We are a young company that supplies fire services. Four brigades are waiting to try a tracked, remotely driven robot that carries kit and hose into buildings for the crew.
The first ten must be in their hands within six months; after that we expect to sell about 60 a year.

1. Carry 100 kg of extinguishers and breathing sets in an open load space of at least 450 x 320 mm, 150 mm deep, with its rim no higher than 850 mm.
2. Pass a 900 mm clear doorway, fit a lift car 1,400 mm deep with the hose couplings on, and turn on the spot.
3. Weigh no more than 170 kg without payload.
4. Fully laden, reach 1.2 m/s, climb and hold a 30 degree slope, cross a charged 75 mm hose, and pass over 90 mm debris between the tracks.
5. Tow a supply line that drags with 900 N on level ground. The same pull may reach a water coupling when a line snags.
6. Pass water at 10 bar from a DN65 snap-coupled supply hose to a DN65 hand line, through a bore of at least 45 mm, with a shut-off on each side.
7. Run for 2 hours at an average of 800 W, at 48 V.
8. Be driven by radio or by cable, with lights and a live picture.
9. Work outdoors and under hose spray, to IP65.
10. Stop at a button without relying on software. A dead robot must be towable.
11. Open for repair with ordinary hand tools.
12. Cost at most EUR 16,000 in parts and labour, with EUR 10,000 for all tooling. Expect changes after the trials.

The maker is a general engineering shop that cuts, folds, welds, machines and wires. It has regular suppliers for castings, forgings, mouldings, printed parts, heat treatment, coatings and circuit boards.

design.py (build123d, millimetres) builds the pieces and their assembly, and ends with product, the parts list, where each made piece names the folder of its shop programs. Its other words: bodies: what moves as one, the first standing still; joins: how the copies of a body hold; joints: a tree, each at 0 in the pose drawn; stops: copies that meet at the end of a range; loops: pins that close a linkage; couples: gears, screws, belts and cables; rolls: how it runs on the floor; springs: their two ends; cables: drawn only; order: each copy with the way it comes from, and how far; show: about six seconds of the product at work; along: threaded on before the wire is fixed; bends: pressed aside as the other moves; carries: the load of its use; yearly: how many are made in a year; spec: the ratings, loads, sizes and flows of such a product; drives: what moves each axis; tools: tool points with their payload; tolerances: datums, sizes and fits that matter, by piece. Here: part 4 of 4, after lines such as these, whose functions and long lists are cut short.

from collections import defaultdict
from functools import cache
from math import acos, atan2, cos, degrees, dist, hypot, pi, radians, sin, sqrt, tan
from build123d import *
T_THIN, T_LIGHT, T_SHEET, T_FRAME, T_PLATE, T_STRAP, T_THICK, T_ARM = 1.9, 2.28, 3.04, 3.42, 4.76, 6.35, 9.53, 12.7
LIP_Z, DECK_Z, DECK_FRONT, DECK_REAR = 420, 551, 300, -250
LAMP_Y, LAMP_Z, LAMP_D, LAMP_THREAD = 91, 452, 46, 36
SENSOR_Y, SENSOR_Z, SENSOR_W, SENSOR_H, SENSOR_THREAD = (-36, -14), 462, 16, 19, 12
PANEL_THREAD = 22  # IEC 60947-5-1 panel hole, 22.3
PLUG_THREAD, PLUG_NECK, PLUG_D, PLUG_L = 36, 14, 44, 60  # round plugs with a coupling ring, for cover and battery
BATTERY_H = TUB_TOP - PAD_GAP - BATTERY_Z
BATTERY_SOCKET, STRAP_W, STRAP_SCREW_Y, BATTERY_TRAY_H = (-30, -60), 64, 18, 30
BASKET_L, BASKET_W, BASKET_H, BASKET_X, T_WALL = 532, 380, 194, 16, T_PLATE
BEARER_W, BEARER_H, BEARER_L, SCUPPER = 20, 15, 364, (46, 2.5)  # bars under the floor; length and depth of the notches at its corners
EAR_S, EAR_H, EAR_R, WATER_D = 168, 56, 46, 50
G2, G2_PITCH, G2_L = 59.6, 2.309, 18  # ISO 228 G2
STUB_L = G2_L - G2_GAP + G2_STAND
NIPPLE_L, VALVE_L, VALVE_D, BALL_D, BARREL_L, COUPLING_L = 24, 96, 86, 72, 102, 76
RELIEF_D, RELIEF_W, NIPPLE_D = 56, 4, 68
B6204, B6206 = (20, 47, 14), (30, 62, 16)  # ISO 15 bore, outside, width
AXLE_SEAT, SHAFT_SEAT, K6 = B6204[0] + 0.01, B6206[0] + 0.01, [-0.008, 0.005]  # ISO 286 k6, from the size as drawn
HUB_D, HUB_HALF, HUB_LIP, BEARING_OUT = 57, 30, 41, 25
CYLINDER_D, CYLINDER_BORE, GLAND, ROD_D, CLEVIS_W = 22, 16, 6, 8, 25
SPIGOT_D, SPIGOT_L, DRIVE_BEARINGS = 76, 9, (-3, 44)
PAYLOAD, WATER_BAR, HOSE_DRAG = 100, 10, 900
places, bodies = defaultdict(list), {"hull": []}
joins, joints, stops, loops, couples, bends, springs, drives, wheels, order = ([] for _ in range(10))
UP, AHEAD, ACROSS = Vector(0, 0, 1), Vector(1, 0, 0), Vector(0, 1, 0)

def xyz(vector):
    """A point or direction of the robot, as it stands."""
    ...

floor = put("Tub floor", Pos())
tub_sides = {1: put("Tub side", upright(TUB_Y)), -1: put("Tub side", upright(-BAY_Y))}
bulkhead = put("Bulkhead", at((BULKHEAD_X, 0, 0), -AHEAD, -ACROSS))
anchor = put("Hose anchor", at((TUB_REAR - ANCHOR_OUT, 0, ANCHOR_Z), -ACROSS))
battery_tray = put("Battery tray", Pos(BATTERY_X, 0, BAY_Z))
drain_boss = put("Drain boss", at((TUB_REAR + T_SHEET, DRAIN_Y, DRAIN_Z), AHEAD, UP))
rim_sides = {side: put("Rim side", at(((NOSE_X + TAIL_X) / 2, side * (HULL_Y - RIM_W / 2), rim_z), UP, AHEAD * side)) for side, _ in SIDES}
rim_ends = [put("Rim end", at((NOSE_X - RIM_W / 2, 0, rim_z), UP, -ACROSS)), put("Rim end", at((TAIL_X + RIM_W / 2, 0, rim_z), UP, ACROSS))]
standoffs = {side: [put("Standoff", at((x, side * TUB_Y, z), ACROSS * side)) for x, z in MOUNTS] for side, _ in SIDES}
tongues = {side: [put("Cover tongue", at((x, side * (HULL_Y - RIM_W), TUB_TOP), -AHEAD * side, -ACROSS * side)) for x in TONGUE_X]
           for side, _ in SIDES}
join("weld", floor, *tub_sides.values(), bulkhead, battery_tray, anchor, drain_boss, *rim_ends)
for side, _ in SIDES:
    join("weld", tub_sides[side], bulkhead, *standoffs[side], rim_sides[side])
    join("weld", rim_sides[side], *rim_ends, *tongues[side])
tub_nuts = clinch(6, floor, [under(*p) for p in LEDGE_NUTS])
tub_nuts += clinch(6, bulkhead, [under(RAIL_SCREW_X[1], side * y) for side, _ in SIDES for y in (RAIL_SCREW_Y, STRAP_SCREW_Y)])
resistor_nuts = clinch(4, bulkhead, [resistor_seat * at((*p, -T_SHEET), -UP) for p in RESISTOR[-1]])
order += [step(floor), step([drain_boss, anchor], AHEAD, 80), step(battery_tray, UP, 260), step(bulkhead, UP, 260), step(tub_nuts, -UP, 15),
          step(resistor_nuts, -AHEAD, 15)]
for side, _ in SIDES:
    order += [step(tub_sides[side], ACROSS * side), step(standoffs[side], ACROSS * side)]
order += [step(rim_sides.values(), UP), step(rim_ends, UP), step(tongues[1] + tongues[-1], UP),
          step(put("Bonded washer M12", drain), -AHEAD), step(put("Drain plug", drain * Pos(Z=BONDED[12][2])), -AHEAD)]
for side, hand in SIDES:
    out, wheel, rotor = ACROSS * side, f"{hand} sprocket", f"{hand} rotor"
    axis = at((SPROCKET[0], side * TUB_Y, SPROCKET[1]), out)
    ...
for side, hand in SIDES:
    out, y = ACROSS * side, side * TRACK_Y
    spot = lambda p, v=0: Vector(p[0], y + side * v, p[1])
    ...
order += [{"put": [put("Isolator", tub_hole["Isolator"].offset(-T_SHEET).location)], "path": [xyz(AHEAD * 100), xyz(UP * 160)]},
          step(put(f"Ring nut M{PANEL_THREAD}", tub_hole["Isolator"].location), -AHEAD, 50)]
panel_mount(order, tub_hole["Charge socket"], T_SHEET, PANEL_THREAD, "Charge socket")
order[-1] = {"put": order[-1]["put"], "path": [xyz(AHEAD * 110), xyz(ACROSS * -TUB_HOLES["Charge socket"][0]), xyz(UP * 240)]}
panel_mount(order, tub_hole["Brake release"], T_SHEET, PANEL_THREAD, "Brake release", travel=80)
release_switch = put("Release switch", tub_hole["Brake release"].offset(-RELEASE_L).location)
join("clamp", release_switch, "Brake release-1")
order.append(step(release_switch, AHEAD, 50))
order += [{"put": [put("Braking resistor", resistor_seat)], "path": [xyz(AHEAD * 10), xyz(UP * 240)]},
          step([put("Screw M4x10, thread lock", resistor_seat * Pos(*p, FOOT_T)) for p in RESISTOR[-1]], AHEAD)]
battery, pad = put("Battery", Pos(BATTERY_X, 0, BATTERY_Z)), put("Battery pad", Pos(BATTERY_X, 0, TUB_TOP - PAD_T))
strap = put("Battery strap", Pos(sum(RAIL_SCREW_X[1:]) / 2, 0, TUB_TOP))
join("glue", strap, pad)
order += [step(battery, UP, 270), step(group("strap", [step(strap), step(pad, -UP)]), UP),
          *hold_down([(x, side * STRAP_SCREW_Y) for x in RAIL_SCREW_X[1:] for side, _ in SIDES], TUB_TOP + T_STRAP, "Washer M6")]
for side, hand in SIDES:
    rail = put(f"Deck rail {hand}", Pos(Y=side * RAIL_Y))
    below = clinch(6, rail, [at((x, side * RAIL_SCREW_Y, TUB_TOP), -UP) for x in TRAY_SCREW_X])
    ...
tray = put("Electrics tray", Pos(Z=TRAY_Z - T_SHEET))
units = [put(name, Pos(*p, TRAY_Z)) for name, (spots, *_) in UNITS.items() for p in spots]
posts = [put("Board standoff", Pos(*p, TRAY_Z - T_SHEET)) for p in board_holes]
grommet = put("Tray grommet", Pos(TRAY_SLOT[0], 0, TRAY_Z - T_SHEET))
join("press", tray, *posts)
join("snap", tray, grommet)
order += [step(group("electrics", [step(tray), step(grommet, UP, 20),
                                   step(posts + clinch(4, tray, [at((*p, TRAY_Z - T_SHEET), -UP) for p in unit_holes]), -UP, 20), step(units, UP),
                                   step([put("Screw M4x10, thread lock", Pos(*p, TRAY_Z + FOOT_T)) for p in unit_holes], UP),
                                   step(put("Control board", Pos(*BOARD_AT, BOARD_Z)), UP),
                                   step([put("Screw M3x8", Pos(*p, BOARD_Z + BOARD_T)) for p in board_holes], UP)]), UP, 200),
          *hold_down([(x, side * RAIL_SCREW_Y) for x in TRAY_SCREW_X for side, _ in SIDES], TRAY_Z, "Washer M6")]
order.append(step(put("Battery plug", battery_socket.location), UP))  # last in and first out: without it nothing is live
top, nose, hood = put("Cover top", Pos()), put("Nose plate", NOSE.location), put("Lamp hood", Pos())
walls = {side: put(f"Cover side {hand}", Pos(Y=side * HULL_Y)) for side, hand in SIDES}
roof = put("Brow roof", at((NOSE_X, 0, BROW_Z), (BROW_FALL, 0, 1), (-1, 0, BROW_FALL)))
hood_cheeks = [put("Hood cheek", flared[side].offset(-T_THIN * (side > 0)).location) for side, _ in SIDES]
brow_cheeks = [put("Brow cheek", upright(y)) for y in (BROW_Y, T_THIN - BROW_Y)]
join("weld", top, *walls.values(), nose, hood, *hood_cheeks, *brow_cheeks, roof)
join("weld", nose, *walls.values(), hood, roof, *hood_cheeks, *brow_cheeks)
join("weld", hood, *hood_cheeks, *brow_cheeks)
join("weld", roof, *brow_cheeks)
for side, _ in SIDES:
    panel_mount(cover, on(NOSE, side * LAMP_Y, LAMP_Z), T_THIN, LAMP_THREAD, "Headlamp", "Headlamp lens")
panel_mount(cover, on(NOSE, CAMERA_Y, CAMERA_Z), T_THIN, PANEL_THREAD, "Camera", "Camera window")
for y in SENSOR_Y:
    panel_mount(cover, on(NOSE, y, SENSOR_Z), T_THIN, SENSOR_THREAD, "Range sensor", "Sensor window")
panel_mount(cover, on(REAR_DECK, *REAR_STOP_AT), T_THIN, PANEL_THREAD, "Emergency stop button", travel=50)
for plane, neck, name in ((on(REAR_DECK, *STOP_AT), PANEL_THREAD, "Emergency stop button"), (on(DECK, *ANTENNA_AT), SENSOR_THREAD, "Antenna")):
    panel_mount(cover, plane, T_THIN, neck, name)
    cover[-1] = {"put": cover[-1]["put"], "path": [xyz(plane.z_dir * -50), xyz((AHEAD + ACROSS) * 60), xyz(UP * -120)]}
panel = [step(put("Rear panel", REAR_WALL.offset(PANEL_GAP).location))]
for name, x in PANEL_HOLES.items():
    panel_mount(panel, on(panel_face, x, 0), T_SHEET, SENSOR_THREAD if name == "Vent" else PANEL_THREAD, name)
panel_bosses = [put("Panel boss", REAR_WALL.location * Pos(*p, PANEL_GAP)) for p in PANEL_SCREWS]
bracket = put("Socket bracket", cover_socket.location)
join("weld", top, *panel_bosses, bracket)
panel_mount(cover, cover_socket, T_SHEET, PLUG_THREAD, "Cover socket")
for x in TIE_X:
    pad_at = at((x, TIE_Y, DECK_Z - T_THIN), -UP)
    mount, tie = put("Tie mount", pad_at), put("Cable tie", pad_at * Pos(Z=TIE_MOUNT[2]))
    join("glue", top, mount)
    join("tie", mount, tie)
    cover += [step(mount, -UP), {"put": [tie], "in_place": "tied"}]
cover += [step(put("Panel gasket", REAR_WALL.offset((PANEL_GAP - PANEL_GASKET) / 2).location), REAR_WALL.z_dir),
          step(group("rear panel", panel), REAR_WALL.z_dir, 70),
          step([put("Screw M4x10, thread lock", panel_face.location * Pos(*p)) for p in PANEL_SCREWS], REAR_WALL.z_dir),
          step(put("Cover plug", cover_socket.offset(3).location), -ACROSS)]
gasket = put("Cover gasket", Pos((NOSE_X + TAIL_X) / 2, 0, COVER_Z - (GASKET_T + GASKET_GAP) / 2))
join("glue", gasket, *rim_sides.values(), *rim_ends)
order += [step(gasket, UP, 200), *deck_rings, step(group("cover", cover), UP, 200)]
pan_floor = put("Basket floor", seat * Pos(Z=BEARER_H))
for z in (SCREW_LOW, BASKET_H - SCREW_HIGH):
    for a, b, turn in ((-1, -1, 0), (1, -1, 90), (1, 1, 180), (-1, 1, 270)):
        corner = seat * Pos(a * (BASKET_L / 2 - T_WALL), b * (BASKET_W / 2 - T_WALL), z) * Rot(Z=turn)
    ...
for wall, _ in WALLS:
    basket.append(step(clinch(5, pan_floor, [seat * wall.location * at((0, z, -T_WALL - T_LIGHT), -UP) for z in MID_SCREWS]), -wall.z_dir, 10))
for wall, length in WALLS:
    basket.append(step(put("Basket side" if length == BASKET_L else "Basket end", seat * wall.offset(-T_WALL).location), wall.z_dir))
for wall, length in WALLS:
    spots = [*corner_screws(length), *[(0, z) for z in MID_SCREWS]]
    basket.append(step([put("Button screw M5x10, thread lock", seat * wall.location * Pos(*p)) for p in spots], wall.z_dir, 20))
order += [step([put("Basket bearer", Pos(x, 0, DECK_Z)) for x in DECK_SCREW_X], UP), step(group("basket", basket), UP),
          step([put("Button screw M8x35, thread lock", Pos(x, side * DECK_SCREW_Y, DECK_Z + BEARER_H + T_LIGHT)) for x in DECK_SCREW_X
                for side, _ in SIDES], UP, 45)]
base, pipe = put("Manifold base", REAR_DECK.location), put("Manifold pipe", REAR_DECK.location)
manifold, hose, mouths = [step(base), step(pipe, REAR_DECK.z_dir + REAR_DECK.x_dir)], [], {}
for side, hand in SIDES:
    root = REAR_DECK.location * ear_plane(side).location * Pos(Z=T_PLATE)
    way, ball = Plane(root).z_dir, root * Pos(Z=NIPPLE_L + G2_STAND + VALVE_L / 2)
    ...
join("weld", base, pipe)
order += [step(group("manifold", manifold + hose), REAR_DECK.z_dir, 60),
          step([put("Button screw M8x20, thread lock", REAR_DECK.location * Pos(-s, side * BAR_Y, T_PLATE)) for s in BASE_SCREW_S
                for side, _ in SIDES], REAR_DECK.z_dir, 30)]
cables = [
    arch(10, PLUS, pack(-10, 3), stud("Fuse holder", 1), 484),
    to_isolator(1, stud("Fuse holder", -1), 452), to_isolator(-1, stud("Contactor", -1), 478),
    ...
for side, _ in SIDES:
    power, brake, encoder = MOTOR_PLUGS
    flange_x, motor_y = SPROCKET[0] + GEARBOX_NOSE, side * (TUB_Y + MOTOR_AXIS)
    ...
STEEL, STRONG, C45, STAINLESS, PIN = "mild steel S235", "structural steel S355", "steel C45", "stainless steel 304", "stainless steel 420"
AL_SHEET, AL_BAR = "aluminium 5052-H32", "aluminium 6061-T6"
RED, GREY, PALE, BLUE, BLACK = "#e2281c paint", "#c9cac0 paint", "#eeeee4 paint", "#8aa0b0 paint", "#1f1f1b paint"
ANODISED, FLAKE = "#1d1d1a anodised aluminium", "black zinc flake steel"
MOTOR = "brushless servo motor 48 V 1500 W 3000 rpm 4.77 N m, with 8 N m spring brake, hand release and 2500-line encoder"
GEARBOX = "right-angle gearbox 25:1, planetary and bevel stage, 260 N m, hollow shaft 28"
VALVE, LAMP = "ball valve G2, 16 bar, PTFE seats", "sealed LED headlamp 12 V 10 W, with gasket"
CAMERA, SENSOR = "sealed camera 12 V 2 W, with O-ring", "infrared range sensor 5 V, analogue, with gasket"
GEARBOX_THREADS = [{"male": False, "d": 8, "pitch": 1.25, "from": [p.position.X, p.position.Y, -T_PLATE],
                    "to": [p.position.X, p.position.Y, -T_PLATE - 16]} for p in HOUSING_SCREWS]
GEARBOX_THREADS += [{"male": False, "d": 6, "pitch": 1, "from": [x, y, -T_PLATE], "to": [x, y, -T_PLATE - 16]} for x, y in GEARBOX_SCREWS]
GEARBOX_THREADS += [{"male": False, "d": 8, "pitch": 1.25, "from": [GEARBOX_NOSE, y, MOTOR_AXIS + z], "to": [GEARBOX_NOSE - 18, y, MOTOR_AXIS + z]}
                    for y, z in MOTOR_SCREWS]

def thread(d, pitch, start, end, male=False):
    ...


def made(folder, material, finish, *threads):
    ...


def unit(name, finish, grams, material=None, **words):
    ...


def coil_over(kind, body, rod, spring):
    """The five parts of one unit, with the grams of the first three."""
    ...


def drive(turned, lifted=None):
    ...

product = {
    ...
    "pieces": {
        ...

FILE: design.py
        "Deck rail right": made("deck_rail_right", AL_SHEET, "aluminium"),
        "Foot plate": made("foot_plate", STEEL, "zinc steel"),
        "Deck boss": made("deck_boss", AL_BAR, "aluminium"),
        "Manifold bar": made("manifold_bar", AL_BAR, "aluminium"),
        "Electrics tray": made("electrics_tray", AL_SHEET, "aluminium"),
        "Control board": made("control_board", "FR4", "green plastic"),
        "Cover gasket": made("cover_gasket", "foam", "#d9d6c8 foam"),
        "Cover top": made("cover_top", AL_SHEET, RED),
        "Cover side left": made("cover_side_left", AL_SHEET, RED),
        "Cover side right": made("cover_side_right", AL_SHEET, RED),
        "Nose plate": made("nose_plate", AL_SHEET, RED),
        "Lamp hood": made("lamp_hood", AL_SHEET, RED),
        "Hood cheek": made("hood_cheek", AL_SHEET, RED),
        "Brow roof": made("brow_roof", AL_SHEET, RED),
        "Brow cheek": made("brow_cheek", AL_SHEET, RED),
        "Panel boss": made("panel_boss", AL_BAR, RED),
        "Rear panel": made("rear_panel", AL_SHEET, BLACK),
        "Panel gasket": made("panel_gasket", "foam", "black foam"),
        "Socket bracket": made("socket_bracket", AL_SHEET, RED),
        "Basket side": made("basket_side", AL_BAR, BLUE),
        "Basket end": made("basket_end", AL_BAR, BLUE),
        "Basket floor": made("basket_floor", AL_SHEET, BLUE),
        "Basket bearer": made("basket_bearer", AL_BAR, "aluminium"),
        "Corner angle": made("corner_angle", AL_SHEET, BLUE),
        "Manifold base": made("manifold_base", STAINLESS, RED),
        "Manifold pipe": made("manifold_pipe", STAINLESS, RED),
        "Manifold nipple": made("manifold_nipple", STAINLESS, RED, thread(G2, G2_PITCH, NIPPLE_L + RELIEF_W, NIPPLE_L + STUB_L, True)),
        "Coupling barrel": made("coupling_barrel", AL_BAR, ANODISED, thread(G2, G2_PITCH, -RELIEF_W, -STUB_L, True),
                                thread(G2, G2_PITCH, BARREL_L + RELIEF_W, BARREL_L + STUB_L, True)),
        "Frame plate": made("frame_plate", STRONG, BLACK),
        "Pivot pin": made("pivot_pin", PIN, "stainless steel"),
        "Arm pin": made("arm_pin", PIN, "stainless steel"),
        "Damper pin": made("damper_pin", STAINLESS, "stainless steel"),
        "Rear arm": made("rear_arm", STRONG, BLACK),
        "Trailing arm": made("trailing_arm", STRONG, BLACK),
        "Leading arm": made("leading_arm", STRONG, BLACK),
        "Idler arm": made("idler_arm", STRONG, BLACK),
        "Arm boss": made("arm_boss", STRONG, BLACK),
        "Wheel hub": made("wheel_hub", STRONG, BLACK),
        "Tension post": made("tension_post", STEEL, "zinc steel"),
        "Roller hub": made("roller_hub", AL_BAR, ANODISED),
        "Wheel axle": made("wheel_axle", C45, "zinc steel"),
        "Wheel disc": made("wheel_disc", AL_BAR, ANODISED),
        "Roller disc": made("roller_disc", AL_BAR, ANODISED),
        "Wheel cap": made("wheel_cap", AL_BAR, ANODISED),
        "Drive housing": made("drive_housing", AL_BAR, ANODISED),
        "Drive shaft": made("drive_shaft", "alloy steel 42CrMo4", "steel"),
        "Sprocket hub": made("sprocket_hub", C45, BLACK),
        "Sprocket": made("sprocket", C45, BLACK),
        "End washer": made("end_washer", C45, BLACK),
        "Track": unit("rubber track 144 x 55 x 47, steel cores and aramid cord, flame retardant", "#22221e rubber", 11500, "rubber"),
        "Bearing 6204 inner ring": unit("ball bearing 6204-2RS, 20 x 47 x 14", "steel", 48),
        "Bearing 6204 outer ring": unit("ball bearing 6204-2RS, 20 x 47 x 14", "steel", 58),
        "Bearing 6206 inner ring": unit("ball bearing 6206-2RS, 30 x 62 x 16", "steel", 90),
        "Bearing 6206 outer ring": unit("ball bearing 6206-2RS, 30 x 62 x 16", "steel", 110),
        "Circlip 47": unit("circlip DIN 472 47 x 1.75", "blackened steel", 7, "spring steel", flexible=True),
        "Circlip 62": unit("circlip DIN 472 62 x 2", "blackened steel", 11, "spring steel", flexible=True),
        "Pivot bush": unit("flanged sintered bronze bush 20 x 24 x 18, flange 28 x 2", "bronze", 19, "sintered bronze"),
        **coil_over("Damper", 120, 130, 175),
        **coil_over("Rear damper", 120, 130, 250),
        **coil_over("Front damper", 120, 130, 275),
        **coil_over("Idler strut", 130, 140, 165),
        "Shaft seal": unit("double-lip shaft seal DIN 3760 AS 45 x 55 x 7, NBR", "black rubber", 12, "rubber NBR"),
        "Housing O-ring": {"bought": "ORING 130x3"},
        "Hub O-ring": {"bought": "ORING 39x2"},
        "Deck O-ring": {"bought": "ORING 14x2"},
        "Pivot O-ring": {"bought": "ORING 28x2.65"},
        "Bonded washer M8": unit("bonded washer M8, 8.7 x 14 x 1, steel with NBR lip", "zinc steel", 0.6, "steel"),
        "Bonded washer M10": unit("bonded washer M10, 10.7 x 16 x 1.5, steel with NBR lip", "zinc steel", 1, "steel"),
        "Bonded washer M12": unit("bonded washer M12, 12.7 x 18 x 1.5, steel with NBR lip", "zinc steel", 1.2, "steel"),
        "Hose gasket": unit("flat gasket G2, 56 x 50 x 2, EPDM", "black rubber", 1.2, "rubber EPDM"),
        "Lug bush": unit("wrapped bronze bush with PTFE lining, ISO 3547, 8 x 10 x 12", "bronze", 2.5, "bronze"),
        "Eye bush": unit("wrapped bronze bush with PTFE lining, ISO 3547, 14 x 16 x 15", "bronze", 5.5, "bronze"),
        "Shaft key": unit("parallel key DIN 6885 A 8 x 7 x 63", "steel", 27, "steel C45"),
        "Gearbox case": unit(GEARBOX, "aluminium", 4600, threads=GEARBOX_THREADS),
        "Gearbox output": unit(GEARBOX, "steel", 1400),
        "Gearbox input": unit(GEARBOX, "steel", 500),
        "Motor stator": unit(MOTOR, BLACK, 5000),
        "Motor rotor": unit(MOTOR, "steel", 1500),
        "Valve body": unit(VALVE, ANODISED, 560, "aluminium",
                           threads=[thread(G2, G2_PITCH, s * VALVE_L / 2, s * (VALVE_L / 2 - G2_L)) for s in (-1, 1)]),
        "Valve ball": unit(VALVE, ANODISED, 240, "aluminium"),
        "Hose coupling": unit("fire hose snap coupling DN65, socket half, G2 female, 16 bar", ANODISED, 750, "aluminium",
                              threads=[thread(G2, G2_PITCH, 0, G2_L)]),
        "Hose spigot": unit("fire hose snap coupling DN65, spigot half, G2 female, 16 bar", ANODISED, 430, "aluminium",
                            threads=[thread(G2, G2_PITCH, 0, G2_L)]),
        "Battery": unit("LiFePO4 battery pack 48 V 40 Ah, 120 A, 200 A for 10 s, with BMS protection, thermistor, charge counter on CAN and "
                        "fused charging port", "#27456e paint", 18000,
                        threads=[{"male": True, "d": PLUG_THREAD, "pitch": 1.5, "from": [*BATTERY_SOCKET, BATTERY_H],
                                  "to": [*BATTERY_SOCKET, BATTERY_H + PLUG_NECK]}]),
        "Battery plug": unit("touch-safe battery plug 58 V 150 A, two power, one charging and five data contacts", "black plastic", 130,
                             threads=[thread(PLUG_THREAD, 1.5, 1, PLUG_NECK)]),
        "Cover plug": unit("keyed round plug, 28 contacts of 5 A and two coaxial", "black plastic", 70, threads=[thread(PLUG_THREAD, 1.5, 1, PLUG_NECK)]),
        "Cover socket": unit("keyed round socket, 28 contacts of 5 A and two coaxial", "black plastic", 50,
                             threads=[thread(PLUG_THREAD, 1.5, 0, -14, True), thread(PLUG_THREAD, 1.5, 3, 3 + PLUG_NECK, True)]),
        "Motor driver": unit("servo motor driver 48 V, 40 A, 80 A peak, CAN, with STO input, brake output, braking chopper and precharge", ANODISED,
                             650, "aluminium"),
        "Contactor": unit("DC contactor 48 V 200 A, coil 12 V 4 W", "black plastic", 400),
        "Fuse holder": unit("bolt-down fuse 150 A 58 V in holder", "black plastic", 110),
        "Braking resistor": unit("braking resistor 1.5 ohm, 60 kJ, in aluminium case, with thermal cut-out", "aluminium", 700, "aluminium"),
        "Brake release": unit("twist-lock pull knob for two Bowden cables, 22 mm, with gasket and rod seal", "#e8b818 plastic", 140,
                              threads=[thread(PANEL_THREAD, 1.5, 0, -14, True)]),
        "Release switch": unit("clip-on switch block, two positive-opening NC contacts, 24 V 3 A, IEC 60947-5-1", "black plastic", 30),
        "Control fuse": unit("blade fuse 5 A 58 V in holder", "black plastic", 30),
        "Tray grommet": unit("edge grommet for 3 mm sheet, EPDM", "black rubber", 11, "rubber EPDM"),
        "Tie mount": unit("cable tie mount 28 x 21, for bonding with epoxy", "black plastic", 3, "PA6"),
        "Cable tie": unit("cable tie 4.8 mm, heat stabilised", "black plastic", 0.7, "PA6", flexible=True),
        "Converter": unit("isolated DC-DC converter 48 V to 12 V, 100 W", "aluminium", 260, "aluminium"),
        "Radio": unit("radio transceiver 12 V 3 W, 800 m, serial and video link", ANODISED, 140),
        "Video sender": unit("video encoder 12 V 4 W, with two network ports", ANODISED, 140),
        "Headlamp": unit(LAMP, ANODISED, 90, "aluminium", threads=[thread(LAMP_THREAD, 1.5, 0, -14, True)]),
        "Headlamp lens": unit(LAMP, "#dfe2e0 plastic", 10, "glass"),
        "Camera": unit(CAMERA, "aluminium", 50, "aluminium", threads=[thread(PANEL_THREAD, 1.5, 0, -14, True)]),
        "Camera window": unit(CAMERA, "#f0f0ee plastic", 4, "glass"),
        "Range sensor": unit(SENSOR, "#e6dcc3 plastic", 15, threads=[thread(SENSOR_THREAD, 1, 0, -14, True)]),
        "Sensor window": unit(SENSOR, "#3a3532 plastic", 1, "glass"),
        "Emergency stop button": unit("emergency stop switch, latching 40 mm mushroom, 22 mm, two NC contacts, IP67", "#d8281c plastic", 70,
                                      threads=[thread(PANEL_THREAD, 1.5, 0, -14, True)]),
        "Antenna": unit("whip antenna with spring foot and gasket", "stainless steel", 45, threads=[thread(SENSOR_THREAD, 1, 0, -14, True)]),
        "Isolator": unit("battery isolator switch 48 V 200 A, IP67", "#d8281c plastic", 190, threads=[thread(PANEL_THREAD, 1.5, 0, 16, True)]),
        "Power button": unit("latching push switch 22 mm, IP67", "stainless steel", 30, threads=[thread(PANEL_THREAD, 1.5, 0, -14, True)]),
        "Charge gauge": unit("battery gauge 12 V, CAN, 22 mm, IP67", "black plastic", 25, threads=[thread(PANEL_THREAD, 1.5, 0, -14, True)]),
        "Tether socket": unit("8-pole socket with cap, 22 mm, IP67, for the tether or hand control", "black plastic", 35,
                              threads=[thread(PANEL_THREAD, 1.5, 0, -14, True)]),
        "Charge socket": unit("2-pole charging socket 58 V 20 A with cap, 22 mm, IP67", "black plastic", 40,
                              threads=[thread(PANEL_THREAD, 1.5, 0, -14, True)]),
        "Vent": unit("membrane vent M12, IP67", "black plastic", 4, threads=[thread(SENSOR_THREAD, 1, 0, -14, True)]),
        "Ring nut M36": unit("ring nut M36 x 1.5", "aluminium", 6, threads=[thread(LAMP_THREAD, 1.5, 0, 5)]),
        "Ring nut M22": unit("ring nut M22 x 1.5", "black plastic", 2, threads=[thread(PANEL_THREAD, 1.5, 0, 5)]),
        "Ring nut M12": unit("ring nut M12 x 1", "black plastic", 1, threads=[thread(SENSOR_THREAD, 1, 0, 4)]),
        "Screw M3x8": {"bought": "ISO4762 M3x8"},
        "Screw M4x10, thread lock": {"bought": "ISO4762 M4x10", "finish": "stainless steel"},
        "Screw M6x16, thread lock": {"bought": "ISO4762 M6x16"},
        "Screw M8x20, thread lock": {"bought": "ISO4762 M8x20", "finish": FLAKE},
        "Screw M8x25, thread lock": {"bought": "ISO4762 M8x25", "finish": FLAKE},
        "Screw M8x30, thread lock": {"bought": "ISO4762 M8x30", "finish": FLAKE},
        "Shoulder screw": unit("shoulder screw ISO 7379 8 x 25, M6, A2-70", "stainless steel", 17, "stainless steel",
                               threads=[thread(6, 1, -CLEVIS_W, -CLEVIS_W - 11, True)]),
        "Screw M10x25, thread lock": {"bought": "ISO4762 M10x25", "finish": FLAKE},
        "Screw M10x80, thread lock": {"bought": "ISO4762 M10x80", "finish": "zinc flake steel"},
        "Button screw M5x10, thread lock": {"bought": "ISO7380 M5x10", "finish": "stainless steel"},
        "Button screw M8x16, thread lock": {"bought": "ISO7380 M8x16", "finish": "stainless steel"},
        "Button screw M8x20, thread lock": {"bought": "ISO7380 M8x20", "finish": "stainless steel"},
        "Button screw M8x35, thread lock": {"bought": "ISO7380 M8x35", "finish": "stainless steel"},
        "Tension screw M12x80": {"bought": "ISO4017 M12x80", "finish": FLAKE},
        "Drain plug": {"bought": "ISO4017 M12x16", "finish": "stainless steel"},
        "Thin nut M12": {"bought": "ISO4035 M12", "finish": FLAKE},
        "Lock nut M6": {"bought": "ISO7040 M6", "finish": FLAKE},
        "Lock nut M10": {"bought": "ISO7040 M10", "finish": FLAKE},
        "Washer M6": {"bought": "ISO7089 M6", "finish": FLAKE},
        "Axle washer": unit("heavy washer DIN 6340, 8.4 x 23 x 4, hardened", "zinc steel", 11, C45),
        "Washer M10": unit("heavy washer DIN 6340, 10.5 x 28 x 4, hardened", FLAKE, 17, C45),
        "Clinch nut M4": {"bought": "CLINCH M4"},
        "Clinch nut M5": {"bought": "CLINCH M5"},
        "Clinch nut M6": {"bought": "CLINCH M6"},
        "Board standoff": {"bought": "STANDOFF M3x12"},
    },
    "bodies": bodies, "joins": joins, "joints": joints, "stops": stops, "loops": loops, "couples": couples, "bends": bends,
    "springs": springs, "drives": drives, "cables": cables, "order": order,
    "rolls": {"along": xyz(AHEAD), "wheels": wheels, "driven_by": "road wheel left 1"},
    "tools": [{"on": "Basket floor-1", "at": xyz((BASKET_X, 0, DECK_Z + BEARER_H + T_LIGHT)), "payload_kg": PAYLOAD}],
    "carries": [{"on": ["Basket floor-1"], "newtons": round(PAYLOAD * 9.81)}],
    "tolerances": {
        "Wheel axle": {"general": "ISO 2768-mK",
                       "features": [{"at": [AXLE_SEAT / 2, 0, end * (BEARING_OUT - B6204[2] / 2)], "size": K6} for end in (-1, 1)]},
        "Drive shaft": {"general": "ISO 2768-mK", "features": [{"at": [SHAFT_SEAT / 2, 0, z + B6206[2] / 2], "size": K6} for z in DRIVE_BEARINGS]},
        "Wheel hub": {"general": "ISO 2768-mK", "features": [{"at": [B6204[1] / 2, 0, 0], "size": "H7", "ra": 1.6}]},
        "Roller hub": {"general": "ISO 2768-mK", "features": [{"at": [B6204[1] / 2, 0, 0], "size": "H7", "ra": 1.6}]},
        "Drive housing": {"general": "ISO 2768-mK", "features": [{"at": [B6206[1] / 2, 0, DRIVE_BEARINGS[1]], "size": "H7", "ra": 1.6}]}},
    "show": [{"light": True, "seconds": 0.4}, {"move": drive(180), "seconds": 1.3, "steady": True},
             *[{"move": drive(240 + 60 * k, lifted), "seconds": 0.45, "steady": True} for k, lifted in enumerate((4, 3, 2, 1, None))],
             {"move": {"right valve": 90}, "seconds": 0.7}, {"move": drive(180), "seconds": 1.6}],
    "spec": {"grams": 170000, "volts": 48, "watts": 800, "run_hours": 2, "ip": 65, "use": "vehicle, outdoor, wet",
             "loads": [{"in": "Manifold pipe-1", "bar": WATER_BAR},
                       *[{"on": copy, "newtons": HOSE_DRAG, "way": xyz(-AHEAD)} for copy in ("Hose coupling-1", "Hose anchor-1")]],
             "mates": [["Coupling barrel-1", "G2"]],
             "flows": [{"of": "water", "bar": WATER_BAR, "in": mouths[-1], "out": mouths[1], "open": {"left valve": 0, "right valve": 0},
                        "shut": {"right valve": 90}, "bore": WATER_D - 2}]},
}
